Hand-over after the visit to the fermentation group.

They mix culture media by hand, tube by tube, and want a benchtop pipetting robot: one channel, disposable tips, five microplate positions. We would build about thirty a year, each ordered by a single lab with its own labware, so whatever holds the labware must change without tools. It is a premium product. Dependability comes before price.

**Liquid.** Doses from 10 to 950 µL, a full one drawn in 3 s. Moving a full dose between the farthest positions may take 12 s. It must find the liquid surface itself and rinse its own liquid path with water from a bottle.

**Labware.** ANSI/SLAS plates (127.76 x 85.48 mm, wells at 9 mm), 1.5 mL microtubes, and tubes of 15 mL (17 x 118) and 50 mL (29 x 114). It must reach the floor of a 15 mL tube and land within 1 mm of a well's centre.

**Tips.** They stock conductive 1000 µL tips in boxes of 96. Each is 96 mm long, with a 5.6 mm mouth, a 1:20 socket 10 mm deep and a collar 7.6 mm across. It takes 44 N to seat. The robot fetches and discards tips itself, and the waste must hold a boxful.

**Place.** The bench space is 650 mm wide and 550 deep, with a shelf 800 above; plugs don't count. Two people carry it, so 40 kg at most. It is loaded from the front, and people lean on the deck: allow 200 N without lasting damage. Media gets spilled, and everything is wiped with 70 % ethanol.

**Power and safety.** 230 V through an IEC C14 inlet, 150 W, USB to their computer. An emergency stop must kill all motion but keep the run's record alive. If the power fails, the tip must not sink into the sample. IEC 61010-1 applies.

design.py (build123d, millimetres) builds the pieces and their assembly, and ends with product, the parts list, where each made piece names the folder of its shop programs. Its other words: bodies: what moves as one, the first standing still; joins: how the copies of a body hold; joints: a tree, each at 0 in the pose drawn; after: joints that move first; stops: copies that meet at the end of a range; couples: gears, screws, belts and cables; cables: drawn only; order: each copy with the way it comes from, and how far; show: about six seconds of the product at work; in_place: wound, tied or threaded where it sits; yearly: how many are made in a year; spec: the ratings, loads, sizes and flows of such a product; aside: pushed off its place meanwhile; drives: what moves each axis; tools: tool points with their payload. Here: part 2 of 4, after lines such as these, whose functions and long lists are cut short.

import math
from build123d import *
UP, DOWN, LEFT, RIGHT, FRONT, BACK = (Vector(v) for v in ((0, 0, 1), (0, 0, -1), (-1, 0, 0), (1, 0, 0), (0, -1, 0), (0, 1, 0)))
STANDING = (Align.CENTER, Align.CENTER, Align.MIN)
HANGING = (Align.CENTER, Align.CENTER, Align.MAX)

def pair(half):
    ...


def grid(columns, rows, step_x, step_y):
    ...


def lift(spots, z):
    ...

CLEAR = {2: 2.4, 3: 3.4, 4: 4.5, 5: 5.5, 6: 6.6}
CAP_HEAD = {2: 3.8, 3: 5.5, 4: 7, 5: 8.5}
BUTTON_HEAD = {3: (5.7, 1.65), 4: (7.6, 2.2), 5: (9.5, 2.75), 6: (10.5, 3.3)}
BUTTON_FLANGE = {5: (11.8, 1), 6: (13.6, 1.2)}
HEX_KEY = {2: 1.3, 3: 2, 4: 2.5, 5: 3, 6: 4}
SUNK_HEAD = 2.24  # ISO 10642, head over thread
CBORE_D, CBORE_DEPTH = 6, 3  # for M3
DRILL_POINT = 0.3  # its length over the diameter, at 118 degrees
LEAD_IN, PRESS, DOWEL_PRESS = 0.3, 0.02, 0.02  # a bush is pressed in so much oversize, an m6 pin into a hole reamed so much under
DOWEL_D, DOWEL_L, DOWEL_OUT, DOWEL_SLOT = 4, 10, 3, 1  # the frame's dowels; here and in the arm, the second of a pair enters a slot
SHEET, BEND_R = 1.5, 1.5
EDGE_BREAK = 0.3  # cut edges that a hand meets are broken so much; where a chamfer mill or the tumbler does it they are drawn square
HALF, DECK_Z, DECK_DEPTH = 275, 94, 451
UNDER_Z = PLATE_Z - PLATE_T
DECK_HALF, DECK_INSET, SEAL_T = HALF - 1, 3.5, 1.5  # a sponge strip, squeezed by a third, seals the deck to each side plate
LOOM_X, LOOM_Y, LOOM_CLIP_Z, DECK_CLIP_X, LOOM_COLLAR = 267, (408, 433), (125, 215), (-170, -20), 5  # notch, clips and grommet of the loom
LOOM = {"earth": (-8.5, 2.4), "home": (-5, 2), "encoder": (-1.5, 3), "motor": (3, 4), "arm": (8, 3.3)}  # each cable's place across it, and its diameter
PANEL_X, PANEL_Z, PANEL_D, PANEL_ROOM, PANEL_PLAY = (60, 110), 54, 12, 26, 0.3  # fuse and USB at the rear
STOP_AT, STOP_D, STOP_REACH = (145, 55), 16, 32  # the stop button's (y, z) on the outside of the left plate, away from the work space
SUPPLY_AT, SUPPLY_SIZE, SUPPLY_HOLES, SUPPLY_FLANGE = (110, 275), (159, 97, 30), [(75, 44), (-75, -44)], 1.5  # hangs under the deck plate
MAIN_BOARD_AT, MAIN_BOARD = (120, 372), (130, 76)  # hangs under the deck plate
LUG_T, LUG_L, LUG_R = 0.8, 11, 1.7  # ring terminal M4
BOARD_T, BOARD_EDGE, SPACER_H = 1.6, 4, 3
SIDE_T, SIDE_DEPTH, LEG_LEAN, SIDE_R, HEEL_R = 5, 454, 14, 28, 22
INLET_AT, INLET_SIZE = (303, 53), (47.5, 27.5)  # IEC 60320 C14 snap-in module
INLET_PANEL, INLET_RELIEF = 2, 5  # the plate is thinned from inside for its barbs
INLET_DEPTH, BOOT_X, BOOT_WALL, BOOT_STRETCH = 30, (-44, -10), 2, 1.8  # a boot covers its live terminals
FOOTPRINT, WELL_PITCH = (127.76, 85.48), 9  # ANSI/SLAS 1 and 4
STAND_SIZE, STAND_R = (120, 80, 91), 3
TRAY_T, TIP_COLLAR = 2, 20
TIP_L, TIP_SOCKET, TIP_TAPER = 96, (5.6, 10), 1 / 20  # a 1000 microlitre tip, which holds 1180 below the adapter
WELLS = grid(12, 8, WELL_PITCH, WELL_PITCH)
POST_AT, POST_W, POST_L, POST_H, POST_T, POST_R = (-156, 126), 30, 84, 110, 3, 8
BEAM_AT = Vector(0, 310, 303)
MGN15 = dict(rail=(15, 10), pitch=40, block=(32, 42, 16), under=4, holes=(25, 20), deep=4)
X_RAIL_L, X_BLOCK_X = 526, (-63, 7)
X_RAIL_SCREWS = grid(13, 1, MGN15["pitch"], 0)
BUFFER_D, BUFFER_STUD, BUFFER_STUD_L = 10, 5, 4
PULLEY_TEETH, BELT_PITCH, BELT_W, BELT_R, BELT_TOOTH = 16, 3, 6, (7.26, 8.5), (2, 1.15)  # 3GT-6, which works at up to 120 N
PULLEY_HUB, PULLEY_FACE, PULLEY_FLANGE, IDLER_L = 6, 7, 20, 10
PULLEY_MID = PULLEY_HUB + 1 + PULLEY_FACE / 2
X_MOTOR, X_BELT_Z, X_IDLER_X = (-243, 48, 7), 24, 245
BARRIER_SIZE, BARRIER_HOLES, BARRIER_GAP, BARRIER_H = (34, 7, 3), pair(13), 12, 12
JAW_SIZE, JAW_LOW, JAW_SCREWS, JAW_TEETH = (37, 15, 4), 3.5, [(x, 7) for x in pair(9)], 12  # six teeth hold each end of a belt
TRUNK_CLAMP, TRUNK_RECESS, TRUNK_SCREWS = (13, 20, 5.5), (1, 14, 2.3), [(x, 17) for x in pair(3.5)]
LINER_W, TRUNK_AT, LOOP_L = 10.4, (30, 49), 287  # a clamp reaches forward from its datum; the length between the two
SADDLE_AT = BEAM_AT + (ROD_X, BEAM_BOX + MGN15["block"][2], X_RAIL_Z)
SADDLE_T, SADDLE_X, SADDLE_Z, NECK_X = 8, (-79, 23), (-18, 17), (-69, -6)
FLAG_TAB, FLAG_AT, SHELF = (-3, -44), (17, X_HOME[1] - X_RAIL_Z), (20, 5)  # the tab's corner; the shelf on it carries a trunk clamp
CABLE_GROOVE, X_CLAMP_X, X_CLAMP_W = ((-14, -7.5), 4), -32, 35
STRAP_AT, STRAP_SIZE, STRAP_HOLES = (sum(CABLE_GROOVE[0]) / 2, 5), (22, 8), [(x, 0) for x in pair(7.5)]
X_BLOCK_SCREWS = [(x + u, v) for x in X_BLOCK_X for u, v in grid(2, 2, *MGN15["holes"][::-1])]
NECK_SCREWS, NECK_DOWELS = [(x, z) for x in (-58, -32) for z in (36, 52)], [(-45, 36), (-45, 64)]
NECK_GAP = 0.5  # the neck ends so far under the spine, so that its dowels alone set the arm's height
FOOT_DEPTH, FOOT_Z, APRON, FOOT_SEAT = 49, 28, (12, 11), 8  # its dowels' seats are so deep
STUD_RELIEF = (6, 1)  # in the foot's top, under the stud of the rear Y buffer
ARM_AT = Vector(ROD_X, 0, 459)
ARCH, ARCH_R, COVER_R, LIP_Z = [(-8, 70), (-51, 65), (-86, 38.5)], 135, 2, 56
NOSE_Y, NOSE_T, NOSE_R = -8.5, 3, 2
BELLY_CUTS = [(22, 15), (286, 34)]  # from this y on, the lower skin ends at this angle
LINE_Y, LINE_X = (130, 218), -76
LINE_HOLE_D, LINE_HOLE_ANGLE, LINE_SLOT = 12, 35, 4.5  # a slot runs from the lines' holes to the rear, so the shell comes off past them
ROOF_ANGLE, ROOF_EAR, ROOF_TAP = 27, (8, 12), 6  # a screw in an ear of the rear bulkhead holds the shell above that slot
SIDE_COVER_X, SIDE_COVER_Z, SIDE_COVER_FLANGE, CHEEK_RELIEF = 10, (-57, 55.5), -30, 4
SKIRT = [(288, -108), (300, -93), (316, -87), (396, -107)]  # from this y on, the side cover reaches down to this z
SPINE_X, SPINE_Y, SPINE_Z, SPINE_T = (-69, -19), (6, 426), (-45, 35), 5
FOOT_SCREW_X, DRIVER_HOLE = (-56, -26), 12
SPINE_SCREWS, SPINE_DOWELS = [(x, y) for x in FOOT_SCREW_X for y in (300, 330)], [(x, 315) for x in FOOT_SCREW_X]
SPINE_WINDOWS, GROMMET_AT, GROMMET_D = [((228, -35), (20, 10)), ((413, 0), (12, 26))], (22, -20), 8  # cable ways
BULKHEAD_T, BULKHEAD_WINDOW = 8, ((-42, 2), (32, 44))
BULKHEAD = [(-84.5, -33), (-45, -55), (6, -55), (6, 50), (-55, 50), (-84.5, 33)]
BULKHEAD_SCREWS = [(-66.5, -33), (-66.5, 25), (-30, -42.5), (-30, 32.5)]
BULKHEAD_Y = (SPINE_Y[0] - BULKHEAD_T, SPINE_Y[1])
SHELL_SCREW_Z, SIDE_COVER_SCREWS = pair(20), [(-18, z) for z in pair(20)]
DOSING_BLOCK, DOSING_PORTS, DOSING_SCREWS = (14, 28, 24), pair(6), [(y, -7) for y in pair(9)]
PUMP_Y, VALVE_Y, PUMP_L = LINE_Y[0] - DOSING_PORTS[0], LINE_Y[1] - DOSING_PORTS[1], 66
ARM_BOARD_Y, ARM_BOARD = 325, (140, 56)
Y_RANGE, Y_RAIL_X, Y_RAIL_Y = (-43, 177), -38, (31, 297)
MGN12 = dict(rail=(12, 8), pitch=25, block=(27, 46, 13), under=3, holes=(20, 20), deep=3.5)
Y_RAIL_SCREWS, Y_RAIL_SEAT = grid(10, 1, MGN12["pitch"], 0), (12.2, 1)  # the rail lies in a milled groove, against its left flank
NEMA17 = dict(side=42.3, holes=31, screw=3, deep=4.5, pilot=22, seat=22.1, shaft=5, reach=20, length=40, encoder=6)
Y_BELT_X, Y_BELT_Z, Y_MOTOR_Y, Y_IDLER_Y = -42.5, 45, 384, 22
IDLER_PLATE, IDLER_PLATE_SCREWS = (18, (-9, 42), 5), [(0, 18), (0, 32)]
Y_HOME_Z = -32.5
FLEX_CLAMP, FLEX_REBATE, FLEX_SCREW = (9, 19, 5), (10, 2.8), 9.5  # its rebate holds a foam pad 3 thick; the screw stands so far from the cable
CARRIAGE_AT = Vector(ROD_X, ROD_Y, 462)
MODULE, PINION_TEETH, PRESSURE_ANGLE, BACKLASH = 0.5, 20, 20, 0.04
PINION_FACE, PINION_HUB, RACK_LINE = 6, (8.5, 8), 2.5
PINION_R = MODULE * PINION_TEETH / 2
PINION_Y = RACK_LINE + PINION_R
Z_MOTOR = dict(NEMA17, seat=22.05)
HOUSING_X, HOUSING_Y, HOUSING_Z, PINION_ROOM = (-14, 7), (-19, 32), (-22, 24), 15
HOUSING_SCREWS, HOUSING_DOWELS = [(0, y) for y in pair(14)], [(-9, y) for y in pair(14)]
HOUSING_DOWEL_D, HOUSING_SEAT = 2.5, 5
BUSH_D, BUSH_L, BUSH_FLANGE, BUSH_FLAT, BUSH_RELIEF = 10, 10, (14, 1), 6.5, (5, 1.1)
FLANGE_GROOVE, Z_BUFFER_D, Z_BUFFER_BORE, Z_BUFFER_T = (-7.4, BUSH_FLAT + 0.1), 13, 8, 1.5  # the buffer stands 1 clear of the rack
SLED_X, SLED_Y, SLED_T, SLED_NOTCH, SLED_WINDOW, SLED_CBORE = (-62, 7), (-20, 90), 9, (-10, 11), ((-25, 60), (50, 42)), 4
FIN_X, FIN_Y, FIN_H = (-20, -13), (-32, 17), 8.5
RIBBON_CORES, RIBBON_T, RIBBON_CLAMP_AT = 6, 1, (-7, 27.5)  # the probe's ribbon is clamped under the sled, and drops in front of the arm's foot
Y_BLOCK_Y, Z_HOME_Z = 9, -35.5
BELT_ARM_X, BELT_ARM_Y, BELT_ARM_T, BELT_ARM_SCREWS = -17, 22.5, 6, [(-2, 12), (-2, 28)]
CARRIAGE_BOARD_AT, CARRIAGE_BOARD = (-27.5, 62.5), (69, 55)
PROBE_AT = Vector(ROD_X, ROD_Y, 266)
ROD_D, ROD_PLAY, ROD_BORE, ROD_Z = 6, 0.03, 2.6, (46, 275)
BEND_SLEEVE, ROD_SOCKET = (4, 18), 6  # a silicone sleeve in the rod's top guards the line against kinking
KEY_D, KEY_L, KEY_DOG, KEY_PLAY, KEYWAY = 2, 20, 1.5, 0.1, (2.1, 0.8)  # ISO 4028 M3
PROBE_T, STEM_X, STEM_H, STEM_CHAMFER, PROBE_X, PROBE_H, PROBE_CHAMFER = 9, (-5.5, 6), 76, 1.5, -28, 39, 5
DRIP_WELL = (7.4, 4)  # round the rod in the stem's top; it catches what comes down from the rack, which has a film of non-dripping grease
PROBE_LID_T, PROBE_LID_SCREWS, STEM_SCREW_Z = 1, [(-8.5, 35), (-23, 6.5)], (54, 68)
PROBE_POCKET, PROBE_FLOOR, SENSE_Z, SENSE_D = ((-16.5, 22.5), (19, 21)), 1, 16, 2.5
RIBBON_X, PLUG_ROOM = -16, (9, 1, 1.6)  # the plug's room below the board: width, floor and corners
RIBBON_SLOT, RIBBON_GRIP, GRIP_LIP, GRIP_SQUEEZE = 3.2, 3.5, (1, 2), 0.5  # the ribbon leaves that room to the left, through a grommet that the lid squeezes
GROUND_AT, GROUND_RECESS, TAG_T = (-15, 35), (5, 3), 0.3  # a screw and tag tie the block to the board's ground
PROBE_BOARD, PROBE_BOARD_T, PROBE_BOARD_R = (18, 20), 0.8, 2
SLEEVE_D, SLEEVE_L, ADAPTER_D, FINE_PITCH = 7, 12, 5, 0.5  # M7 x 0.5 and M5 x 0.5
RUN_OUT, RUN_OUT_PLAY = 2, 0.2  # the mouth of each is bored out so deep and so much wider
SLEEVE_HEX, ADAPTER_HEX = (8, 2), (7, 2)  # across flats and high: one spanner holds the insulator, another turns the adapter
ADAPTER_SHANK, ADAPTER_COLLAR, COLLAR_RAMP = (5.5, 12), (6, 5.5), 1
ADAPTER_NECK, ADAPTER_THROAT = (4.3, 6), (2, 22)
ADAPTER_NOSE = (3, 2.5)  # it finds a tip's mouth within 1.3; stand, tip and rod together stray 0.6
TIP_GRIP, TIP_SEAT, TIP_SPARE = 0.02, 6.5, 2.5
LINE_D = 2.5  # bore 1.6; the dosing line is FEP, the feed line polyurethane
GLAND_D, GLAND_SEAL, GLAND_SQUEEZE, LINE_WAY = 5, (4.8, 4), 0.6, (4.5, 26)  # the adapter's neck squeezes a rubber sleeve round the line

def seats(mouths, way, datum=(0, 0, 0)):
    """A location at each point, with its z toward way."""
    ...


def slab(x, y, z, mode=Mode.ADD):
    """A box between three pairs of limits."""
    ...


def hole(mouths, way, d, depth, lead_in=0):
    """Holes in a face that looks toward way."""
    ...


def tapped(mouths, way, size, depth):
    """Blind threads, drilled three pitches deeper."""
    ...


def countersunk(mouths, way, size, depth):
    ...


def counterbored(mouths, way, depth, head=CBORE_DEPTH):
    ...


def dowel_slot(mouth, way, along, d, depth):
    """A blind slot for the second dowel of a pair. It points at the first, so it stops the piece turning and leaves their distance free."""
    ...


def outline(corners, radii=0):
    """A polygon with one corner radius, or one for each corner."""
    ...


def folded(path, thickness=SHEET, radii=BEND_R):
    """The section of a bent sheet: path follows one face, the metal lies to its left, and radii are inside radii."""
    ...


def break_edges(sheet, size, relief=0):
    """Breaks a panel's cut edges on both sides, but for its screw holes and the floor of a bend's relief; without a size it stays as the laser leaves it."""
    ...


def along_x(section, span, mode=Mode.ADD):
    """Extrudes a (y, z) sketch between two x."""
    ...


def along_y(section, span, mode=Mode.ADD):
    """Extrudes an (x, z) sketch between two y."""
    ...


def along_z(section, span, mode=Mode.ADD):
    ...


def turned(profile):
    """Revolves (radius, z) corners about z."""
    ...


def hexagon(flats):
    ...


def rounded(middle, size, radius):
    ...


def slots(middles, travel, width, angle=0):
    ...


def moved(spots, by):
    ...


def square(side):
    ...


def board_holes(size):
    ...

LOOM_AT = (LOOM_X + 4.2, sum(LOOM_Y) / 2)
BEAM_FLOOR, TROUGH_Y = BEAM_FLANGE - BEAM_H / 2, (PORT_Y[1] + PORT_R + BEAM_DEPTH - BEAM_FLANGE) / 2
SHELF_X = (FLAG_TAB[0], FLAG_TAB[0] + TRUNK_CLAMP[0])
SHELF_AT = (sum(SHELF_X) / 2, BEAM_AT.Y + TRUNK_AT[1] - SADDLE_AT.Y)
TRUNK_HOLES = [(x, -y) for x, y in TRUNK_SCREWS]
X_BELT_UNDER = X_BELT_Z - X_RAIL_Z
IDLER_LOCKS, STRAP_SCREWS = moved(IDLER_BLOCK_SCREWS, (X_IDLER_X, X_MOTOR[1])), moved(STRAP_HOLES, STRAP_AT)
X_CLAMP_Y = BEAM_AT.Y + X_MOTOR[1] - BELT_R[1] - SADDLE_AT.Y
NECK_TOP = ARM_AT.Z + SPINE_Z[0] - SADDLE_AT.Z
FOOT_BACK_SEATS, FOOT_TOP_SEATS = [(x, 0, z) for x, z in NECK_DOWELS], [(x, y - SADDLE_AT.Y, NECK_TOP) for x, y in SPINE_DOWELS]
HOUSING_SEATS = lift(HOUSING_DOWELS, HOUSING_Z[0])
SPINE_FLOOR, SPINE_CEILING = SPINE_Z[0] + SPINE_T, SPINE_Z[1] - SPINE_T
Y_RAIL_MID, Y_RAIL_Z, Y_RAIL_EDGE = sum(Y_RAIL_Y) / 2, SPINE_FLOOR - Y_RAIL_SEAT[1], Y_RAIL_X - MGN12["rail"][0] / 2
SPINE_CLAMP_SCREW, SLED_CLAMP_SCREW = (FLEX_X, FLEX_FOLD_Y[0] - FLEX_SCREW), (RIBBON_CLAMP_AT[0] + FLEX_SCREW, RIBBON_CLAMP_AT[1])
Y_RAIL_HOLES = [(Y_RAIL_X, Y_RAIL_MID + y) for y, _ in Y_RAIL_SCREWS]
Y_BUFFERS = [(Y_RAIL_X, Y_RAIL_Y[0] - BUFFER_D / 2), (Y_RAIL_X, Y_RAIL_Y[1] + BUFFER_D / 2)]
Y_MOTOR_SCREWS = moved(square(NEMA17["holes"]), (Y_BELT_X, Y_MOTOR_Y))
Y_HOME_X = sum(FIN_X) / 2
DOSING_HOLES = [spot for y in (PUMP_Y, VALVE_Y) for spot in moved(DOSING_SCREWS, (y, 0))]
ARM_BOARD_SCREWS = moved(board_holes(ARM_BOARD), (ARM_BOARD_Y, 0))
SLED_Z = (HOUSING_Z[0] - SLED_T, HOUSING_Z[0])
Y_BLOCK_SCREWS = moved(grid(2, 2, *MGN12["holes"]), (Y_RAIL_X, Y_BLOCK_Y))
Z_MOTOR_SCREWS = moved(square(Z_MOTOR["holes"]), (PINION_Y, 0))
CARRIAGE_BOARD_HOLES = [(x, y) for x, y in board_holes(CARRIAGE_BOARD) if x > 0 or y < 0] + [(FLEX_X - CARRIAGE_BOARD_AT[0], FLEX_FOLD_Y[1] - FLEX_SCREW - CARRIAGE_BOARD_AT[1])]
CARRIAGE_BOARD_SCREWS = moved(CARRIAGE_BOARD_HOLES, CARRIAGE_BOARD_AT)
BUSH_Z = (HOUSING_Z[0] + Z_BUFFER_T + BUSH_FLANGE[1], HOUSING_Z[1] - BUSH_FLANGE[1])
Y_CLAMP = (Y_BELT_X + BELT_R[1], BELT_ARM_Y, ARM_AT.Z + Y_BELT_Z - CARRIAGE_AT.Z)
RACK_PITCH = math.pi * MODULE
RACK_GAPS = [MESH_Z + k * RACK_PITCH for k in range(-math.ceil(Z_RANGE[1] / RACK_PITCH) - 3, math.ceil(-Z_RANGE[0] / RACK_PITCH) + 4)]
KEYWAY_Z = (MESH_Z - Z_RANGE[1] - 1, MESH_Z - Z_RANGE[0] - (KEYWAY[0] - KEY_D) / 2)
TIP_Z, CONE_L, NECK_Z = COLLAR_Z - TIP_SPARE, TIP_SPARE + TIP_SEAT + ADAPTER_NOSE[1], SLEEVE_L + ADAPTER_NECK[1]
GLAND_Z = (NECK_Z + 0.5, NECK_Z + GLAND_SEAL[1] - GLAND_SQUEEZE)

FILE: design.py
def make_x_carriage():
    (left, right), (low, high), (groove, depth), top = SADDLE_X, SADDLE_Z, CABLE_GROOVE, NECK_TOP - NECK_GAP
    rim = [(left, low), (FLAG_TAB[0], low), FLAG_TAB, (right, FLAG_TAB[1]), (right, high), (NECK_X[1], high), (NECK_X[1], top), (NECK_X[0], top), (NECK_X[0], high), (left, high)]
    with BuildPart() as plate:
        along_y(outline(rim, [2, 4, 0, 2, 2, 5.5, 0, 0, 5.5, 2]), (0, SADDLE_T))
        slab(SHELF_X, (0, SHELF[0]), (FLAG_TAB[1], FLAG_TAB[1] + SHELF[1]))
        slab([X_CLAMP_X + x for x in pair(X_CLAMP_W / 2)], (0, X_CLAMP_Y), (low, 0))
        slab(groove, (SADDLE_T - depth, SADDLE_T), (low, top), Mode.SUBTRACT)
        counterbored([(x, SADDLE_T, z) for x, z in X_BLOCK_SCREWS], BACK, SADDLE_T)
        hole([(x, SADDLE_T, z) for x, z in NECK_SCREWS], BACK, CLEAR[5], SADDLE_T)
        hole([(x, 0, z) for x, z in NECK_DOWELS + [FLAG_AT]], FRONT, 4 - DOWEL_PRESS, SADDLE_T, LEAD_IN)
        hole([(x, SADDLE_T, z) for x, z in STRAP_SCREWS], BACK, 3, SADDLE_T)
        hole([(X_CLAMP_X + x, X_CLAMP_Y, X_BELT_UNDER + z) for x, z in JAW_SCREWS], BACK, 3, X_CLAMP_Y)
        tapped(lift(moved(TRUNK_HOLES, SHELF_AT), FLAG_TAB[1]), DOWN, 3, 7)
    return plate.part


def make_cable_strap():
    """Keeps the bundled trunk and the feed line in the X carriage's groove."""
    with BuildPart() as strap:
        along_z(rounded((0, 0), STRAP_SIZE, 2), (0, SHEET))
        hole(lift(STRAP_HOLES, 0), DOWN, CLEAR[3], SHEET)
    return strap.part


def make_trunk_clamp():
    """Its recess squeezes the feed line by 8 %, and the flat cable through a rubber liner."""
    (length, width, height), (near, far, depth) = TRUNK_CLAMP, TRUNK_RECESS
    with BuildPart() as clamp:
        slab(pair(length / 2), (0, width), (0, height))
        slab(pair(length / 2), (near, far), (0, depth), Mode.SUBTRACT)
        hole(lift(TRUNK_SCREWS, 0), DOWN, CLEAR[3], height)
    return clamp.part


def make_flex_clamp():
    """Its lip presses a foam pad on a flat cable; the datum is under the middle of the pad."""
    (width, length, height), (lip, depth) = FLEX_CLAMP, FLEX_REBATE
    with BuildPart() as clamp:
        slab(pair(width / 2), (lip / 2 - length, lip / 2), (0, height))
        slab(pair(width / 2), pair(lip / 2), (0, depth), Mode.SUBTRACT)
        hole([(0, -FLEX_SCREW, 0)], DOWN, CLEAR[3], height)
    return clamp.part


def make_belt_jaw():
    """Its grooves take the belt's teeth; the heel bears beyond the screws. The datum is the middle of the belt's back."""
    (width, height, thick), belt = JAW_SIZE, BELT_R[1] - BELT_R[0]
    with BuildPart() as jaw:
        slab(pair(width / 2), (-JAW_LOW, height - JAW_LOW), (belt, belt + thick))
        slab(pair(width / 2), (height - JAW_LOW - 2, height - JAW_LOW), (0, belt))
        along_z(slots(grid(JAW_TEETH, 1, BELT_PITCH, 0), 2 * JAW_LOW, BELT_TOOTH[0], 90), (belt, belt + BELT_TOOTH[1]), Mode.SUBTRACT)
        hole(lift(JAW_SCREWS, belt + thick), UP, CLEAR[3], thick)
    return jaw.part


# Arm


def make_arm_foot():
    """Stands on the X carriage's datum; its apron hangs in front of the beam. Carriage and spine each find a reamed hole and a slot in it."""
    front = -FOOT_DEPTH
    with BuildPart() as foot:
        slab(NECK_X, (front, 0), (FOOT_Z, NECK_TOP))
        slab(NECK_X, (front, front + APRON[0]), (APRON[1], FOOT_Z))
        tapped([(x, 0, z) for x, z in NECK_SCREWS], BACK, 5, 13)
        tapped([(x, y - SADDLE_AT.Y, NECK_TOP) for x, y in SPINE_SCREWS], UP, 5, 12)
        hole([(Y_RAIL_X, Y_BUFFERS[1][1] - SADDLE_AT.Y, NECK_TOP)], UP, *STUD_RELIEF)
        for (first, second), way, along in ((FOOT_BACK_SEATS, BACK, UP), (FOOT_TOP_SEATS, UP, RIGHT)):
            hole([first], way, DOWEL_D, FOOT_SEAT + 1, LEAD_IN)
            dowel_slot(second, way, along, DOWEL_D, FOOT_SEAT)
    return foot.part


def make_spine():
    """A channel, open toward the rod: rail inside, belt on top, pump and board on its back."""
    (web, edge), (low, high) = SPINE_X, SPINE_Z
    with BuildPart() as spine:
        slab(SPINE_X, SPINE_Y, SPINE_Z)
        slab((web + SPINE_T, edge), SPINE_Y, (SPINE_FLOOR, SPINE_CEILING), Mode.SUBTRACT)
        slab((Y_RAIL_EDGE, Y_RAIL_EDGE + Y_RAIL_SEAT[0]), SPINE_Y, (Y_RAIL_Z, SPINE_FLOOR), Mode.SUBTRACT)
        hole(lift(Y_RAIL_HOLES, low), DOWN, CLEAR[4], SPINE_T)
        hole([(*SPINE_CLAMP_SCREW, low)], DOWN, 3, SPINE_T)
        hole([(*SPINE_CLAMP_SCREW, high)], UP, CBORE_D + 1, SPINE_T)
        hole(lift(Y_BUFFERS, low), DOWN, BUFFER_STUD, SPINE_T)
        hole(lift(SPINE_DOWELS, low), DOWN, 4 - DOWEL_PRESS, SPINE_T, LEAD_IN)
        countersunk(lift(SPINE_SCREWS, SPINE_FLOOR), UP, 5, SPINE_T)
        hole(lift(SPINE_SCREWS, high), UP, DRIVER_HOLE, SPINE_T)
        hole([(Y_BELT_X, Y_MOTOR_Y, high)], UP, NEMA17["seat"], SPINE_T)  # NEMA 17
        hole(lift(Y_MOTOR_SCREWS, high), UP, CLEAR[3], SPINE_T)
        hole(lift(moved(IDLER_PLATE_SCREWS, (Y_BELT_X, Y_IDLER_Y)), high), UP, 3, SPINE_T)
        hole([(web, y, z) for y, z in DOSING_HOLES + ARM_BOARD_SCREWS], LEFT, 3, SPINE_T)
        hole([(web, *GROMMET_AT)], LEFT, GROMMET_D, SPINE_T)
        for middle, size in SPINE_WINDOWS:
            along_x(rounded(middle, size, 4), (web, web + SPINE_T), Mode.SUBTRACT)
        for y, way in zip(SPINE_Y, (FRONT, BACK)):
            tapped([(x, y, z) for x, z in BULKHEAD_SCREWS], way, 3, 8)
    return spine.part


def bulkhead(outward):
    """Closes an end of the spine and carries the covers."""
    face = BULKHEAD_T if outward == BACK else 0
    with BuildPart() as plate:
        along_y(outline(BULKHEAD, 3), (0, BULKHEAD_T))
        along_y(rounded(*BULKHEAD_WINDOW, 6), (0, BULKHEAD_T), Mode.SUBTRACT)
        counterbored([(x, face, z) for x, z in BULKHEAD_SCREWS], outward, BULKHEAD_T)
        hole([(x, 0, z) for x, z in SIDE_COVER_SCREWS], FRONT, 3, BULKHEAD_T)
        tapped([(BULKHEAD[0][0], BULKHEAD_T / 2, z) for z in SHELL_SCREW_Z], LEFT, 3, 6)
        if outward == FRONT:
            hole([(Y_HOME_X + x, 0, Y_HOME_Z) for x in BARRIER_HOLES], FRONT, 3, BULKHEAD_T)
    return plate.part


def make_front_bulkhead():
    return bulkhead(FRONT)


def roof_ear():
    """The middle of the ear's face, just inside the shell, and the way that it looks."""
    return on_roof(ROOF_ANGLE, BULKHEAD_T / 2, -SHEET - 0.1)


def make_rear_bulkhead():
    (mouth, way), (width, height) = roof_ear(), ROOF_EAR
    with BuildPart() as plate:
        add(bulkhead(BACK))
        with Locations(Plane(origin=mouth, x_dir=BACK, z_dir=way)):
            Box(BULKHEAD_T, width, height, align=HANGING)
        fillet([edge for edge in plate.edges().filter_by(Axis.Y) if width / 2 + 0.5 < (edge.center() - mouth).length < height - 1], 3.2)
        tapped([mouth], way, 3, ROOF_TAP)
    return plate.part


def make_idler_plate():
    width, span, thick = IDLER_PLATE
    with BuildPart() as plate:
        along_z(rounded((0, sum(span) / 2), (width, span[1] - span[0]), 3), (0, thick))
        hole([(0, 0, 0)], DOWN, 4, thick)
        along_z(slots(IDLER_PLATE_SCREWS, 4, CLEAR[3], 90), (0, thick), Mode.SUBTRACT)
    return plate.part


def arch():
    """The outline of the arm, seen from the front."""
    corner = COVER_R + SHEET
    return outline(ARCH + [(x, -z) for x, z in ARCH[::-1]], [corner, ARCH_R, corner, corner, ARCH_R, corner])


def on_arch(angle, side=1, out=0):
    """The (x, z) on the upper or lower arch where it slopes by angle, and out beyond it."""
    first, knee, last = (Vector(p) for p in ARCH)
    m, n = UP.cross(knee - first).normalized(), UP.cross(last - knee).normalized()
    centre = knee + (m + n) * ARCH_R / (1 + m.dot(n))
    return (centre.X - (ARCH_R + out) * math.sin(math.radians(angle)), side * (centre.Y + (ARCH_R + out) * math.cos(math.radians(angle))))


def on_roof(angle, y, out=0):
    """A point so far outside the upper arch, and the way that the shell looks there."""
    (x, z), slope = on_arch(angle, 1, out), math.radians(angle)
    return Vector(x, y, z), Vector(-math.sin(slope), 0, math.cos(slope))


def roof_plane(y):
    """On the lines' slot, with its x toward the rear."""
    origin, way = on_roof(LINE_HOLE_ANGLE, y)
    return Plane(origin=origin, x_dir=BACK, z_dir=way)


def make_arm_shell():
    span = (NOSE_Y + NOSE_T, BULKHEAD_Y[1] + BULKHEAD_T)
    lower = [(x, -z) for x, z in ARCH[::-1]]
    end = Vector(lower[2]) + (Vector(lower[1]) - Vector(lower[2])).normalized() * 3.5
    roll = ARCH_R - SHEET
    with BuildPart() as shell:
        along_y(folded([(ARCH[0][0], LIP_Z), *ARCH, *lower[:2], end], SHEET, [COVER_R, roll, COVER_R, COVER_R, roll]), span)
        for y, angle in BELLY_CUTS:
            inside, outside = on_arch(angle, -1, -8), on_arch(angle, -1, 8)
            along_y(outline([inside, outside, (outside[0], -90), (0, -90), (0, inside[1])]), (y, span[1]), Mode.SUBTRACT)
        with BuildSketch(roof_plane(LINE_Y[0])):
            Rectangle(span[1] - LINE_Y[0], LINE_SLOT, align=(Align.MIN, Align.CENTER))
            with Locations(*[(y - LINE_Y[0], 0) for y in LINE_Y]):
                Circle(LINE_HOLE_D / 2)
        extrude(amount=2 * SHEET, both=True, mode=Mode.SUBTRACT)
        mouth, way = on_roof(ROOF_ANGLE, BULKHEAD_Y[1] + BULKHEAD_T / 2, 1)
        hole([mouth], way, CLEAR[3], 4)
        hole([(ARCH[2][0], y + BULKHEAD_T / 2, z) for y in BULKHEAD_Y for z in SHELL_SCREW_Z], LEFT, CLEAR[3], SHEET)
    return shell.part


def make_arm_nose():
    with BuildPart() as nose:
        along_y(arch(), (0, NOSE_T))
        fillet(nose.faces().sort_by(Axis.Y)[0].edges(), NOSE_R)
    return nose.part


def make_side_cover(edge=EDGE_BREAK):
    """One sheet: front flange, side, the cheek beside the foot, and the arm's whole rear wall."""
    x, (low, high) = SIDE_COVER_X, SIDE_COVER_Z
    front, rear, bend = BULKHEAD_Y[0] - SHEET, BULKHEAD_Y[1] + BULKHEAD_T + SHEET, SHEET + BEND_R
    starts = [SKIRT[0][0] + bend] + [y for y, _ in SKIRT[1:]] + [rear]
    with BuildPart() as cover:
        along_z(folded([(SIDE_COVER_FLANGE, front), (x, front), (x, rear), (ARCH[0][0] - 4, rear)]), (low, high))
        for start, end, (_, z) in zip(starts, starts[1:-1], SKIRT):
            slab((x - SHEET, x), (start, end), (z, low))
        along_z(folded([(x, SKIRT[-1][0]), (x, rear), (ARCH[0][0] - 4, rear)]), (SKIRT[-1][1], low))
        along_z(folded([(NECK_X[1] + 0.5, SKIRT[0][0]), (x, SKIRT[0][0]), (x, SKIRT[1][0])]), (SKIRT[0][1], low - CHEEK_RELIEF))
        along_y(arch(), (rear - SHEET, rear))
        for y, way in ((front, FRONT), (rear, BACK)):
            hole([(u, y, z) for u, z in SIDE_COVER_SCREWS], way, CLEAR[3], SHEET)
        break_edges(cover, edge, CHEEK_RELIEF)
    return cover.part


# Y carriage and Z axis


def make_y_carriage():
    """Rides on the Y block and keeps the lower bush in; the fin below carries the Z barrier and is the flag of the Y barrier."""
    (left, right), (front, rear), top = SLED_X, SLED_Y, SLED_Z[1]
    rim = [(left, front), (FIN_X[0], front), (FIN_X[0], FIN_Y[0]), (FIN_X[1], FIN_Y[0]), (FIN_X[1], front), (right, front), (right, rear), (left, rear)]
    with BuildPart() as sled:
        along_z(outline(rim, [2, 5.5, 0, 0, 5.5, 2, 2, 2]), SLED_Z)
        slab(FIN_X, FIN_Y, (SLED_Z[0] - FIN_H, SLED_Z[0]))
        along_z(rounded((right, 0), (2 * (right - SLED_NOTCH[0]), SLED_NOTCH[1]), 5.2), SLED_Z, Mode.SUBTRACT)
        along_z(rounded(*SLED_WINDOW, 6), SLED_Z, Mode.SUBTRACT)
        counterbored(lift(Y_BLOCK_SCREWS, top), UP, SLED_T, SLED_CBORE)
        hole(lift(HOUSING_SCREWS, top), UP, CLEAR[4], SLED_T)
        hole(lift(HOUSING_DOWELS, top), UP, HOUSING_DOWEL_D - DOWEL_PRESS, SLED_T, LEAD_IN)
        hole(lift([*CARRIAGE_BOARD_SCREWS, SLED_CLAMP_SCREW], top), UP, 3, SLED_T)
        hole([(FIN_X[1], y, Z_HOME_Z) for y in BARRIER_HOLES], RIGHT, 3, FIN_X[1] - FIN_X[0])
    return sled.part


def make_z_housing():
    (left, right), (low, high) = HOUSING_X, HOUSING_Z
    with BuildPart() as housing:
        slab(HOUSING_X, HOUSING_Y, HOUSING_Z)
        hole([(left, PINION_Y, 0)], LEFT, PINION_ROOM, right - left)
        hole([(left, PINION_Y, 0)], LEFT, Z_MOTOR["seat"], 2.5, LEAD_IN)  # NEMA 17
        counterbored([(right, y, z) for y, z in Z_MOTOR_SCREWS], RIGHT, right - left)
        for face, floor, way in zip(HOUSING_Z, BUSH_Z, (DOWN, UP)):
            slab(HOUSING_X, FLANGE_GROOVE, (face, floor), Mode.SUBTRACT)
            hole([(0, 0, floor)], way, BUSH_D, high - low, LEAD_IN)
        hole([(0, HOUSING_Y[0], 0)], FRONT, 3, -HOUSING_Y[0])
        tapped(lift(HOUSING_SCREWS, low), DOWN, 4, 9)
        hole(HOUSING_SEATS[:1], DOWN, HOUSING_DOWEL_D, HOUSING_SEAT + 1, LEAD_IN)
        dowel_slot(HOUSING_SEATS[1], DOWN, BACK, HOUSING_DOWEL_D, HOUSING_SEAT)
        tapped(lift(BELT_ARM_SCREWS, high), UP, 3, 7)
    return housing.part


def make_belt_arm():
    """Reaches from the Z housing over the spine to the Y belt; its foot keeps the upper bush in."""
    face, y, belt = Y_CLAMP
    foot, top, under, inner = HOUSING_Z[1], belt + JAW_SIZE[1] - JAW_LOW, belt - 4, BELT_ARM_X + BELT_ARM_T
    rim = [(BELT_ARM_X, foot), (HOUSING_X[1], foot), (HOUSING_X[1], foot + BELT_ARM_T), (inner, foot + BELT_ARM_T), (inner, top), (face, top), (face, under), (BELT_ARM_X, under)]
    with BuildPart() as arm:
        along_y(outline(rim, [0, 0, 0, 4.2, 2, 0, 0, 4.2]), [y + side for side in pair(JAW_SIZE[0] / 2)])
        hole(lift(BELT_ARM_SCREWS, foot), DOWN, CLEAR[3], BELT_ARM_T)
        tapped([(face, y + u, belt + v) for u, v in JAW_SCREWS], LEFT, 3, 7)
    return arm.part


def make_z_bush():
    """Relieved where the rack passes, so that only the rod's plain sides run on it; the flange's flat turns the relief toward the pinion."""
    r, bore, (flange, thick) = (BUSH_D + PRESS) / 2, ROD_D / 2, BUSH_FLANGE
    with BuildPart() as bush:
        turned([(bore, -BUSH_L), (r - LEAD_IN, -BUSH_L), (r, LEAD_IN - BUSH_L), (r, 0), (flange / 2, 0), (flange / 2, thick), (bore + LEAD_IN, thick), (bore, thick - LEAD_IN)])
        hole([(0, BUSH_RELIEF[1], thick)], UP, BUSH_RELIEF[0], BUSH_L + thick)
        slab(pair(flange / 2), (BUSH_FLAT, flange), (0, thick), Mode.SUBTRACT)
    return bush.part


def make_pinion():
    """Case-hardened involute teeth from z = 0 up, which run greased; the soft hub below takes a set screw."""
    base, root, tip = PINION_R * math.cos(math.radians(PRESSURE_ANGLE)), PINION_R - 1.25 * MODULE, PINION_R + MODULE
    involute = lambda r: math.tan(math.acos(base / r)) - math.acos(base / r)
    half = lambda r: (RACK_PITCH / 2 - BACKLASH) / (2 * PINION_R) + involute(PINION_R) - involute(max(r, base))
    polar = lambda r, angle: (r * math.cos(angle), r * math.sin(angle))
    radii = [base + (tip - base) * k / 4 for k in range(5)]
    with BuildPart() as pinion:
        with BuildSketch():
            with BuildLine():
                for side in pair(1):
                    Line((0, 0), polar(base, side * half(base)))
                    Spline([polar(r, side * half(r)) for r in radii])
                ThreePointArc(polar(tip, -half(tip)), (tip, 0), polar(tip, half(tip)))
            tooth = make_face()
            with PolarLocations(0, PINION_TEETH):
                add(tooth)
            Circle(root)
        extrude(amount=PINION_FACE)
        Cylinder(PINION_HUB[0] / 2, PINION_HUB[1], align=HANGING)
        hole([(0, 0, -PINION_HUB[1])], DOWN, Z_MOTOR["shaft"], PINION_HUB[1] + PINION_FACE, LEAD_IN)
        hole([(PINION_HUB[0] / 2, 0, -PINION_HUB[1] / 2)], RIGHT, 3, PINION_HUB[0] / 2)
    return pinion.part

def make_z_rod():
    """A hardened, ground and polished tube: rack teeth behind, the key's groove in front, the liquid line inside."""
    length, slope = ROD_Z[1] - ROD_Z[0], math.tan(math.radians(PRESSURE_ANGLE))
    gap = [(RACK_LINE + rise, side * (RACK_PITCH / 4 + BACKLASH / 2 + rise * slope)) for rise, side in ((MODULE, -1), (-1.25 * MODULE, -1), (-1.25 * MODULE, 1), (MODULE, 1))]
    comb = [(y, middle + z) for middle in RACK_GAPS for y, z in gap]
    with BuildPart() as rod:
        Cylinder((ROD_D - ROD_PLAY) / 2, length, align=STANDING)
        chamfer(rod.edges().filter_by(GeomType.CIRCLE), LEAD_IN)
        hole([(0, 0, 0)], DOWN, ROD_BORE, length, LEAD_IN)
        hole([(0, 0, length)], UP, BEND_SLEEVE[0], ROD_SOCKET, LEAD_IN)
        along_x(outline([(ROD_D, comb[0][1]), *comb, (ROD_D, comb[-1][1])]), pair(ROD_D), Mode.SUBTRACT)
        along_y(slots([(0, sum(KEYWAY_Z) / 2)], KEYWAY_Z[1] - KEYWAY_Z[0], KEYWAY[0], 90), (-ROD_D / 2, KEYWAY[1] - ROD_D / 2), Mode.SUBTRACT)
    return rod.part


def probe_outline():
    c = PROBE_CHAMFER
    return [(STEM_X[0], PROBE_H), (PROBE_X + c, PROBE_H), (PROBE_X, PROBE_H - c), (PROBE_X, c), (PROBE_X + c, 0), (STEM_X[0], 0)]


def make_sensor_block():
    """The stem grips the rod and holds the line's gland and the insulator; the flat body beside it houses the probe board."""
    front, rear, right, c = -PROBE_T / 2 + PROBE_LID_T, PROBE_T / 2, STEM_X[1], STEM_CHAMFER
    (width, floor, radius), top, (well, well_depth) = PLUG_ROOM, PROBE_POCKET[0][1], DRIP_WELL
    with BuildPart() as block:
        along_y(outline([*probe_outline(), (right - c, 0), (right, c), (right, STEM_H - c), (right - c, STEM_H), (STEM_X[0], STEM_H)]), pair(rear))
        slab((PROBE_X, STEM_X[0]), (-rear, front), (0, PROBE_H), Mode.SUBTRACT)
        along_y(rounded(*PROBE_POCKET, 2.2), (front, rear - PROBE_FLOOR), Mode.SUBTRACT)
        along_y(rounded((RIBBON_X, (floor + top) / 2), (width, top - floor), radius), (front, rear - PROBE_FLOOR), Mode.SUBTRACT)
        slab((PROBE_X, RIBBON_X), (front, rear - PROBE_FLOOR), (floor, floor + RIBBON_SLOT), Mode.SUBTRACT)
        along_y(slots([(GROUND_AT[0], GROUND_AT[1] - 2)], 4, GROUND_RECESS[0], 90), (front, front + GROUND_RECESS[1]), Mode.SUBTRACT)
        hole([(x, front, z) for x, z in [*PROBE_LID_SCREWS, GROUND_AT]], FRONT, 2, PROBE_T)
        hole([(0, 0, STEM_H)], UP, well, well_depth, LEAD_IN)
        hole([(0, 0, STEM_H)], UP, ROD_D, STEM_H - ROD_Z[0])
        hole([(0, 0, ROD_Z[0])], UP, LINE_WAY[0], ROD_Z[0] - LINE_WAY[1])
        for d, z in ((well, STEM_H - well_depth), LINE_WAY):  # the drills' points lead the rod and the line on
            with Locations((0, 0, z)):
                Cone(0, d / 2, DRILL_POINT * d, align=HANGING, mode=Mode.SUBTRACT)
        for d, depth in ((SLEEVE_D + RUN_OUT_PLAY, RUN_OUT), (SLEEVE_D, SLEEVE_L + 1), (SLEEVE_D - FINE_PITCH, GLAND_Z[0]), (GLAND_D, GLAND_Z[1]), (ROD_BORE, LINE_WAY[1])):
            hole([(0, 0, 0)], DOWN, d, depth)
        hole([(right, 0, z) for z in STEM_SCREW_Z], RIGHT, 3, right)
        hole([(right, 0, SENSE_Z)], RIGHT, SENSE_D, right + 10)
    return block.part


def make_sensor_lid():
    with BuildPart() as lid:
        along_y(outline(probe_outline()), (0, PROBE_LID_T))
        hole([(x, 0, z) for x, z in PROBE_LID_SCREWS], FRONT, CLEAR[2], PROBE_LID_T)
    return lid.part


def make_insulator():
    """Threaded inside and outside, so that it bears the pull that strips a tip; its hexagon takes a spanner."""
    r, (flats, thick) = SLEEVE_D / 2, SLEEVE_HEX
    with BuildPart() as sleeve:
        turned([(0, 0), (r, 0), (r, SLEEVE_L - LEAD_IN), (r - LEAD_IN, SLEEVE_L), (0, SLEEVE_L)])
        along_z(hexagon(flats), (-thick, 0))
        hole([(0, 0, -thick)], DOWN, ADAPTER_D, SLEEVE_L + thick)
        hole([(0, 0, -thick)], DOWN, ADAPTER_D + RUN_OUT_PLAY, RUN_OUT)
    return sleeve.part


def adapter_cone():
    """Its diameter and the distance from the nose: the lead-in, then the taper up to the collar."""
    (nose, lead), at_rim = ADAPTER_NOSE, TIP_SOCKET[0] + TIP_GRIP
    return [(nose, 0), (at_rim - TIP_SEAT * TIP_TAPER, lead), (at_rim + TIP_SPARE * TIP_TAPER, CONE_L)]


def make_tip_adapter():
    """From the top: a neck for the contact, the thread, a hexagon that seats on the insulator, shank, collar, and the cone for 1000 microlitre tips.
    The line is pushed in as far as the throat; screwing the adapter home then shuts the gland, which seals and holds it."""
    neck, stud, shank, collar = (d / 2 for d in (ADAPTER_NECK[0], ADAPTER_D, ADAPTER_SHANK[0], ADAPTER_COLLAR[0]))
    step, waist = SLEEVE_L + SLEEVE_HEX[1], -ADAPTER_HEX[1] - ADAPTER_SHANK[1]
    top, under = step + ADAPTER_NECK[1], waist - ADAPTER_COLLAR[1]
    nose = under - CONE_L
    upper = [(0, top), (neck - LEAD_IN, top), (neck, top - LEAD_IN), (neck, step), (stud, step + neck - stud), (stud, 0), (shank, 0), (shank, waist + COLLAR_RAMP)]
    lower = [(collar, waist), (collar, under), *((d / 2, nose + z) for d, z in adapter_cone()[::-1]), (0, nose)]
    with BuildPart() as adapter:
        turned(upper + lower)
        along_z(hexagon(ADAPTER_HEX[0]), (-ADAPTER_HEX[1], 0))
        hole([(0, 0, top)], UP, ROD_BORE, top - nose - ADAPTER_THROAT[1], 0.2)
        hole([(0, 0, nose)], DOWN, *ADAPTER_THROAT)
    return adapter.part


# Circuit boards, bare


def bare_board(size, holes):
    with BuildPart() as board:
        Box(*size, BOARD_T, align=STANDING)
        hole(lift(holes, 0), DOWN, 3.2, BOARD_T)
    return board.part


def make_main_board():
    return bare_board(MAIN_BOARD, board_holes(MAIN_BOARD))


def make_arm_board():
    return bare_board(ARM_BOARD, board_holes(ARM_BOARD))


def make_carriage_board():
    return bare_board(CARRIAGE_BOARD, CARRIAGE_BOARD_HOLES)


def make_probe_board():
    with BuildPart() as board:
        along_z(rounded((0, 0), PROBE_BOARD, PROBE_BOARD_R), (0, PROBE_BOARD_T))
    return board.part


# Bought parts: standard ones to their standard's sizes, units by their outline and mounting only


def hex_socket(size, top, depth):
    with BuildSketch(Plane.XY.offset(top)) as key:
        RegularPolygon(HEX_KEY[size] / 2, 6, major_radius=False)
    extrude(key.sketch, -depth, mode=Mode.SUBTRACT)


def cap_screw(size, length):
    """ISO 4762."""
    with BuildPart() as screw:
        Cylinder(size / 2, length, align=HANGING)
        Cylinder(CAP_HEAD[size] / 2, size, align=STANDING)
        hex_socket(size, size, size / 2)
    return screw.part


def button_screw(size, length):
    """ISO 7380."""
    d, height = BUTTON_HEAD[size]
    with BuildPart() as screw:
        with BuildSketch(Plane.XZ):
            with BuildLine():
                Polyline((0.42 * size, height), (0, height), (0, -length), (size / 2, -length), (size / 2, 0), (d / 2, 0), (d / 2, 0.15 * height))
                RadiusArc((d / 2, 0.15 * height), (0.42 * size, height), -0.55 * d)
            make_face()
        revolve()
        hex_socket(size, height, 0.6 * height)
    return screw.part


def flanged_screw(size, length):
    """ISO 7380-2."""
    d, thick = BUTTON_FLANGE[size]
    with BuildPart() as screw:
        Cylinder(d / 2, thick, align=STANDING)
        fillet(screw.edges().sort_by(Axis.Z)[-1], thick / 2)
        add(button_screw(size, length))
    return screw.part


def sunk_screw(size, length):
    """ISO 10642."""
    r = SUNK_HEAD * size / 2
    with BuildPart() as screw:
        turned([(0, 0), (0, -length), (size / 2, -length), (size / 2, size / 2 - r), (r, 0)])
        hex_socket(size, 0, 0.4 * size)
    return screw.part


def set_screw(size, length):
    """ISO 4026."""
    with BuildPart() as screw:
        Cylinder(size / 2, length, align=HANGING)
        hex_socket(2, 0, 1.2)
    return screw.part


def make_rod_key():
    with BuildPart() as screw:
        add(set_screw(3, KEY_L - KEY_DOG))
        with Locations((0, 0, KEY_DOG - KEY_L)):
            Cylinder(KEY_D / 2, KEY_DOG, align=HANGING)
    return screw.part


def nut(size, flats, height):
    with BuildPart() as part:
        with BuildSketch():
            RegularPolygon(flats / 2, 6, major_radius=False)
            Circle(size / 2, mode=Mode.SUBTRACT)
        extrude(amount=height)
    return part.part


def ring(outside, inside, height):
    with BuildPart() as part:
        Cylinder(outside / 2, height, align=STANDING)
        hole([(0, 0, 0)], DOWN, inside, height)
    return part.part


def dowel(d, length):
    with BuildPart() as pin:
        Cylinder(d / 2, length, align=STANDING)
        chamfer(pin.edges().filter_by(GeomType.CIRCLE), d / 10)
    return pin.part


def make_foot():
    with BuildPart() as foot:
        turned([(0, 0), (6, 0), (7, 5), (10, 8), (10, 16), (3, 16), (3, 42), (0, 42)])
    return foot.part


def buffer(height):
    with BuildPart() as part:
        Cylinder(BUFFER_D / 2, height, align=STANDING)
        Cylinder(BUFFER_STUD / 2, BUFFER_STUD_L, align=HANGING)
    return part.part


def rail_section(kind, play=0):
    width, height = kind["rail"]
    half = [(width / 2, 0), (width / 2, height - 4), (width / 2 - 1, height - 3), (width / 2, height - 2), (width / 2, height)]
    half = [(y + play, z + play * (z == height)) for y, z in half]
    return outline(half + [(-y, z) for y, z in half[::-1]])


def make_x_rail():
    with BuildPart() as rail:
        along_x(rail_section(MGN15), pair(X_RAIL_L / 2))
        hole(lift(X_RAIL_SCREWS, MGN15["rail"][1]), UP, 6, 4.5)
        hole(lift(X_RAIL_SCREWS, 0), DOWN, 3.5, MGN15["rail"][1])
    return rail.part


def make_y_rail():
    with BuildPart() as rail:
        along_x(rail_section(MGN12), pair((Y_RAIL_Y[1] - Y_RAIL_Y[0]) / 2))
        hole(lift(Y_RAIL_SCREWS, 0), DOWN, 4, MGN12["rail"][1])
    return rail.part


def guide_block(kind):
    width, length, height = kind["block"]
    with BuildPart() as block:
        slab(pair(length / 2), pair(width / 2), (kind["under"], height))
        along_x(rail_section(kind, 0.03), pair(length / 2), Mode.SUBTRACT)
        hole(lift(grid(2, 2, *kind["holes"][::-1]), height), UP, 3, kind["deep"])
    return block.part


def stepper(kind):
    """The case with its encoder cap and socket; the face is at z = 0."""
    side, length = kind["side"], kind["length"]
    with BuildPart() as motor:
        Box(side, side, length, align=HANGING)
        chamfer(motor.edges().filter_by(Axis.Z), side / 12)
        Cylinder(kind["pilot"] / 2, 2, align=STANDING)
        Cylinder(side / 2 - 4, length + kind["encoder"], align=HANGING)
        slab((side / 2, side / 2 + 4), pair(8), (-length, 9 - length))
        hole(lift(square(kind["holes"]), 0), UP, kind["screw"], kind["deep"])
        hole([(0, 0, 2)], UP, kind["shaft"], length)
    return motor.part


def stepper_shaft(kind):
    r = kind["shaft"] / 2
    with BuildPart() as shaft:
        turned([(0, 2.1 - kind["length"]), (r - 0.01, 2.1 - kind["length"]), (r - 0.01, kind["reach"] - LEAD_IN), (r - LEAD_IN, kind["reach"]), (0, kind["reach"])])
        slab((r - 0.5, r), pair(r), (3, kind["reach"]), Mode.SUBTRACT)
    return shaft.part


def toothed_wheel(low):
    """A flanged 3GT wheel from z = low up."""
    r, flange = BELT_R[0], PULLEY_FLANGE / 2
    turned([(0, low), (flange, low), (flange, low + 1), (r, low + 1), (r, low + 1 + PULLEY_FACE), (flange, low + 1 + PULLEY_FACE), (flange, low + 2 + PULLEY_FACE), (0, low + 2 + PULLEY_FACE)])
    with Locations((0, 0, low + 1)):
        with PolarLocations(r, PULLEY_TEETH):
            Box(2 * BELT_TOOTH[1], BELT_TOOTH[0] - 0.2, PULLEY_FACE, align=STANDING, mode=Mode.SUBTRACT)


def pulley(kind):
    with BuildPart() as wheel:
        Cylinder(8, PULLEY_HUB, align=STANDING)
        toothed_wheel(PULLEY_HUB)
        hole([(0, 0, 0)], DOWN, kind["shaft"], 2 * PULLEY_MID)
        hole([(8, 0, PULLEY_HUB / 2)], RIGHT, 3, 8)
    return wheel.part


def make_idler():
    with BuildPart() as wheel:
        toothed_wheel(-1 - PULLEY_FACE / 2)
        hole([(0, 0, IDLER_L / 2)], UP, 7.04, IDLER_L)
    return wheel.part


def belt(centres):
    with BuildPart() as band:
        with BuildSketch():
            with Locations((centres / 2, 0)):
                SlotCenterToCenter(centres, 2 * BELT_R[1])
                SlotCenterToCenter(centres, 2 * BELT_R[0], mode=Mode.SUBTRACT)
        extrude(amount=BELT_W / 2, both=True)
    return band.part


def make_light_barrier():
    with BuildPart() as barrier:
        Box(*BARRIER_SIZE, align=STANDING)
        for side in pair(1):
            slab((side * BARRIER_GAP / 2, side * (BARRIER_GAP / 2 + 3)), pair(BARRIER_SIZE[1] / 2), (0, BARRIER_H))
        hole([(x, 0, 0) for x in BARRIER_HOLES], DOWN, 3.2, BARRIER_SIZE[2])
    return barrier.part


def dosing_head():
    """A port block with two 1/4-28 fittings on top; its back is at x = 0."""
    thick, length, height = DOSING_BLOCK
    slab((-thick, 0), pair(length / 2), pair(height / 2))
    ports = [(-thick / 2, y, height / 2) for y in DOSING_PORTS]
    with Locations(*ports):
        Cylinder(4, 8, align=STANDING)
    hole([(x, y, z + 8) for x, y, z in ports], UP, LINE_D + 0.1, 12)
    counterbored([(-thick, y, z) for y, z in DOSING_SCREWS], LEFT, thick)


def make_pump():
    with BuildPart() as pump:
        dosing_head()
        with Locations(*seats([(-DOSING_BLOCK[0] / 2, -DOSING_BLOCK[1] / 2, 0)], FRONT)):
            Cylinder(6.5, PUMP_L, align=STANDING)
        hole([(-DOSING_BLOCK[0] / 2, -DOSING_BLOCK[1] / 2 - PUMP_L, 0)], FRONT, 3.04, PUMP_L)
    return pump.part


def make_valve():
    with BuildPart() as valve:
        dosing_head()
        slab((-12, -2), pair(10), (-DOSING_BLOCK[2] / 2 - 10, -DOSING_BLOCK[2] / 2))
    return valve.part


def make_supply():
    """It hangs from its base, at z = 0, by a flange in two corners; its terminals lie under a cover at the right end."""
    length, width, height = SUPPLY_SIZE
    with BuildPart() as supply:
        Box(length, width, height, align=HANGING)
        slab((length / 2 - 14, length / 2), pair(width / 2 - 10), (-16, -height), Mode.SUBTRACT)
        with Locations(*lift(SUPPLY_HOLES, -SUPPLY_FLANGE)):
            Box(9, 9, height, align=HANGING, mode=Mode.SUBTRACT)
        hole(lift(SUPPLY_HOLES, 0), UP, 3.5, SUPPLY_FLANGE)
    return supply.part


def make_mains_inlet():
    """Its flange lies on x = 0; C14 socket, rocker switch and two barbs behind the plate."""
    length, height = INLET_SIZE
    with BuildPart() as inlet:
        along_x(rounded((0, 0), (length + 3, height + 3), 2), (0, 1))
        along_x(rounded((0, 0), (length - 0.2, height - 0.2), 1.5), (-INLET_DEPTH, 0))
        for side in pair(1):
            along_y(outline([(-INLET_PANEL, side * (height / 2 - 1)), (-INLET_PANEL, side * (height / 2 + 0.7)), (-INLET_PANEL - 7, side * (height / 2 - 1))]), pair(6))
        along_x(outline([(-19, -12), (-5, -12), (0, -7), (0, 7), (-5, 12), (-19, 12)], 1), (-15, 1), Mode.SUBTRACT)
        for y, z in ((-12, -7), (-12, 7), (-8, 0)):
            slab((-15, -3), (y - 2, y + 2), (z - 1, z + 1))
        along_y(outline([(1, -9), (3, -9), (1.5, 0), (1.5, 9), (1, 9)]), (7, 18))
    return inlet.part


def make_inlet_boot():
    """Stretched over the inlet's body; the three wires leave by a slit in its end."""
    inside = [size - BOOT_STRETCH for size in INLET_SIZE]
    with BuildPart() as boot:
        along_x(rounded((0, 0), [size + 2 * BOOT_WALL for size in inside], 1.5 + BOOT_WALL), BOOT_X)
        along_x(rounded((0, 0), inside, 1.5), (BOOT_X[0] + BOOT_WALL, BOOT_X[1]), Mode.SUBTRACT)
        along_x(slots([(0, 0)], 25, 3), BOOT_X, Mode.SUBTRACT)
    return boot.part


def make_stop_button():
    """A mushroom head on a sealed bezel, M16 x 1 through the panel at z = 0."""
    with BuildPart() as button:
        turned([(0, -STOP_REACH), (STOP_D / 2, -STOP_REACH), (STOP_D / 2, 0), (11, 0), (11, 4), (8, 4), (8, 11), (14.5, 12), (14.5, 17), (11, 20), (0, 21)])
    return button.part


def panel_fitting(head, reach, bore=0):
    """M12 x 1 through the panel at z = 0."""
    with BuildPart() as fitting:
        Cylinder(8, head, align=STANDING)
        Cylinder(PANEL_D / 2, reach, align=HANGING)
        if bore:
            hole([(0, 0, head)], UP, bore, head + reach if bore < 4 else 8)
    return fitting.part


def grommet(d, wall):
    r, bore = d / 2 + 0.15, d / 2 - 2
    with BuildPart() as part:
        turned([(bore, 1), (r + 1.5, 1), (r + 1.5, 0), (r, 0), (r, -wall), (r + 0.5, -wall), (r - 0.5, -wall - 1.5), (bore, -wall - 1.5)])
    return part.part


def make_loom_grommet():
    """Fills the deck's notch and stands above it like a dam; each cable has a tight hole of its own."""
    front, rear = LOOM_Y
    with BuildPart() as block:
        slab((LOOM_X, DECK_HALF), LOOM_Y, (UNDER_Z, DECK_Z))
        for z in ((UNDER_Z - 1, UNDER_Z), (DECK_Z, DECK_Z + LOOM_COLLAR)):
            slab((LOOM_X - 1, HALF), (front - 1, rear + 1), z)
        for across, d in LOOM.values():
            hole([(LOOM_AT[0], LOOM_AT[1] + across, DECK_Z + LOOM_COLLAR)], UP, d, DECK_Z + LOOM_COLLAR - UNDER_Z + 1)
    return block.part


def slot_strip(length):
    """A T section that is pressed into the lines' slot; it runs along x."""
    with BuildPart() as strip:
        slab((0, length), pair(LINE_SLOT / 2 + 0.15), (-SHEET - 1, 0))
        slab((0, length), pair(LINE_SLOT / 2 + 1.5), (0, 0.8))
    return strip.part


def make_ribbon_grommet():
    """Its datum is in the middle of the slot, where that leaves the plug's room; its lip bears there against a pull."""
    (lip, rise), half = GRIP_LIP, RIBBON_SLOT / 2 + 0.15
    with BuildPart() as grip:
        section = outline([(-RIBBON_GRIP, -half), (lip, -half), (lip, half + rise), (0, half + rise), (0, half), (-RIBBON_GRIP, half)])
        along_y(section, (PROBE_LID_T - PROBE_T / 2 - GRIP_SQUEEZE, PROBE_T / 2 - PROBE_FLOOR))
        slab((-RIBBON_GRIP, lip), pair(RIBBON_CORES * RIBBON_T / 2), pair(RIBBON_T / 2), Mode.SUBTRACT)
    return grip.part


def make_ground_tag():
    with BuildPart() as tag:
        add(ring(4, 2.2, TAG_T))
        slab((1.5, 4), pair(1), (0, TAG_T))
    return tag.part


def pad(x, y, z):
    with BuildPart() as part:
        slab(x, y, z)
    return part.part


def clamp_pad(cable):
    """As it is squeezed between the clamp's lip and a cable of this thickness."""
    return pad(pair(FLEX_CLAMP[0] / 2), pair(FLEX_CLAMP[0] / 2), (cable, FLEX_REBATE[1]))


def make_earth_lug():
    with BuildPart() as lug:
        add(ring(9, 4.3, LUG_T))
        slab((3, LUG_L), pair(LUG_R), (0, LUG_T))
        with Locations(*seats([(LUG_L, 0, LUG_R + 0.1)], RIGHT)):
            Cylinder(LUG_R, 5, align=HANGING)
    return lug.part


def make_sense_contact():
    """Its plunger is pushed in by the adapter's neck; the wire is soldered to the face at z = 0."""
    reach = -POCKET_EDGE - ADAPTER_NECK[0] / 2
    with BuildPart() as contact:
        Cylinder(SENSE_D / 2 + 0.05, 3.7, align=STANDING)
        Cylinder(0.5, reach, align=STANDING)
    return contact.part


def cable_clip(width, height):
    """Its sticky back is at x = 0, and the cables run along z."""
    with BuildPart() as clip:
        slab((-height, 0), pair(width / 2), pair(5))
        slab((0.6 - height, -0.6), pair(width / 2 - 0.6), pair(5), Mode.SUBTRACT)
    return clip.part


# Labware


def make_tip():
    (mouth, depth), knee = TIP_SOCKET, 30 - TIP_L
    outside = [(3.8, 0), (3.6, -TIP_COLLAR), (3, -TIP_COLLAR), (2.5, knee), (0.7, -TIP_L)]
    inside = [(0.4, -TIP_L), (2.15, knee), (2.5, -TIP_COLLAR), ((mouth - depth * TIP_TAPER) / 2, -depth), (mouth / 2, 0)]
    with BuildPart() as tip:
        turned(outside + inside)
    return tip.part


def make_tip_tray():
    width, depth, _ = STAND_SIZE
    with BuildPart() as tray:
        along_z(rounded((0, 0), (width + 3, depth + 3), 2), (-18, TRAY_T))
        along_z(rounded((0, 0), (width + 0.4, depth + 0.4), 1), (-18, 0), Mode.SUBTRACT)
        slab(pair(width), pair(depth / 2 - 14), (-18, -12), Mode.SUBTRACT)
        hole(lift(WELLS, 0), DOWN, 6.2, TRAY_T)
    return tray.part


def tube(d, length, cone):
    r = d / 2
    with BuildPart() as part:
        turned([(0, 0), (2, 0), (r - 0.4, cone), (r, length), (r - 1, length), (r - 1.4, cone + 0.4), (1.4, 1), (0, 1)])
    return part.part


def make_tube_cap():
    with BuildPart() as cap:
        turned([(0, 0), (8.5, 0), (8.5, -10), (10.5, -10), (10.5, 0), (9.5, 1.2), (0, 1.2)])
    return cap.part


def make_microtube():
    """1.5 mL, with its lid hanging open."""
    with BuildPart() as part:
        turned([(0, 0), (1.5, 0), (5.3, 18), (5.3, 38), (6.4, 38), (6.4, 39), (4.4, 39), (4.4, 18), (1, 1), (0, 1)])
        slab((5.5, 9), pair(2), (38.3, 39))
        with Locations((13.8, 0, 38)):
            Cylinder(6, 1, align=STANDING)
            Cylinder(4.4, 4, align=STANDING)
        hole([(13.8, 0, 42)], UP, 7.4, 3)
    return part.part


def make_well_plate():
    with BuildPart() as plate:
        along_z(rounded((0, 0), FOOTPRINT, 3.2), (0, 2.5))
        along_z(rounded((0, 0), (120, 79), 2), (2.5, 44))
        with Locations(*lift(WELLS, 3)):
            Box(8.2, 8.2, 41, align=STANDING, mode=Mode.SUBTRACT)
    return plate.part


def at(datum, offset=(0, 0, 0), z=UP, x=None):
    """A place at an offset from a datum; z and x are the ways of the piece's own axes."""
    return Location(Plane(origin=Vector(datum) + Vector(offset), z_dir=z, x_dir=x or (RIGHT if z == UP else None)))


ORIGIN = Vector(0, 0, 0)
POST = Vector(*POST_AT, DECK_Z)
X_DRIVE = BEAM_AT + X_MOTOR
X_IDLER = BEAM_AT + (X_IDLER_X, X_MOTOR[1], X_BELT_Z)
X_JAW = at(SADDLE_AT, (X_CLAMP_X, X_CLAMP_Y, X_BELT_UNDER), BACK, LEFT)
TRUNK_CLAMPS = [at(BEAM_AT, (*TRUNK_AT, BEAM_FLOOR), UP, LEFT), at(SADDLE_AT, (*SHELF_AT, FLAG_TAB[1]), DOWN, RIGHT)]
STOP_PLACE = at((-HALF - SIDE_T, *STOP_AT), z=LEFT, x=BACK)
RIBBON_WAY = PROBE_AT + (RIBBON_X - PLUG_ROOM[0] / 2, 0, PLUG_ROOM[1] + RIBBON_SLOT / 2)
MAIN_BOARD_TOP = at((*MAIN_BOARD_AT, UNDER_Z - SPACER_H - BOARD_T), z=DOWN, x=RIGHT)
ARM_BOARD_TOP = at(ARM_AT, (SPINE_X[0] - SPACER_H - BOARD_T, ARM_BOARD_Y, 0), LEFT, FRONT)
CARRIAGE_BOARD_Z = SLED_Z[1] + SPACER_H + BOARD_T
CARRIAGE_BOARD_TOP = at(CARRIAGE_AT, (*CARRIAGE_BOARD_AT, CARRIAGE_BOARD_Z))
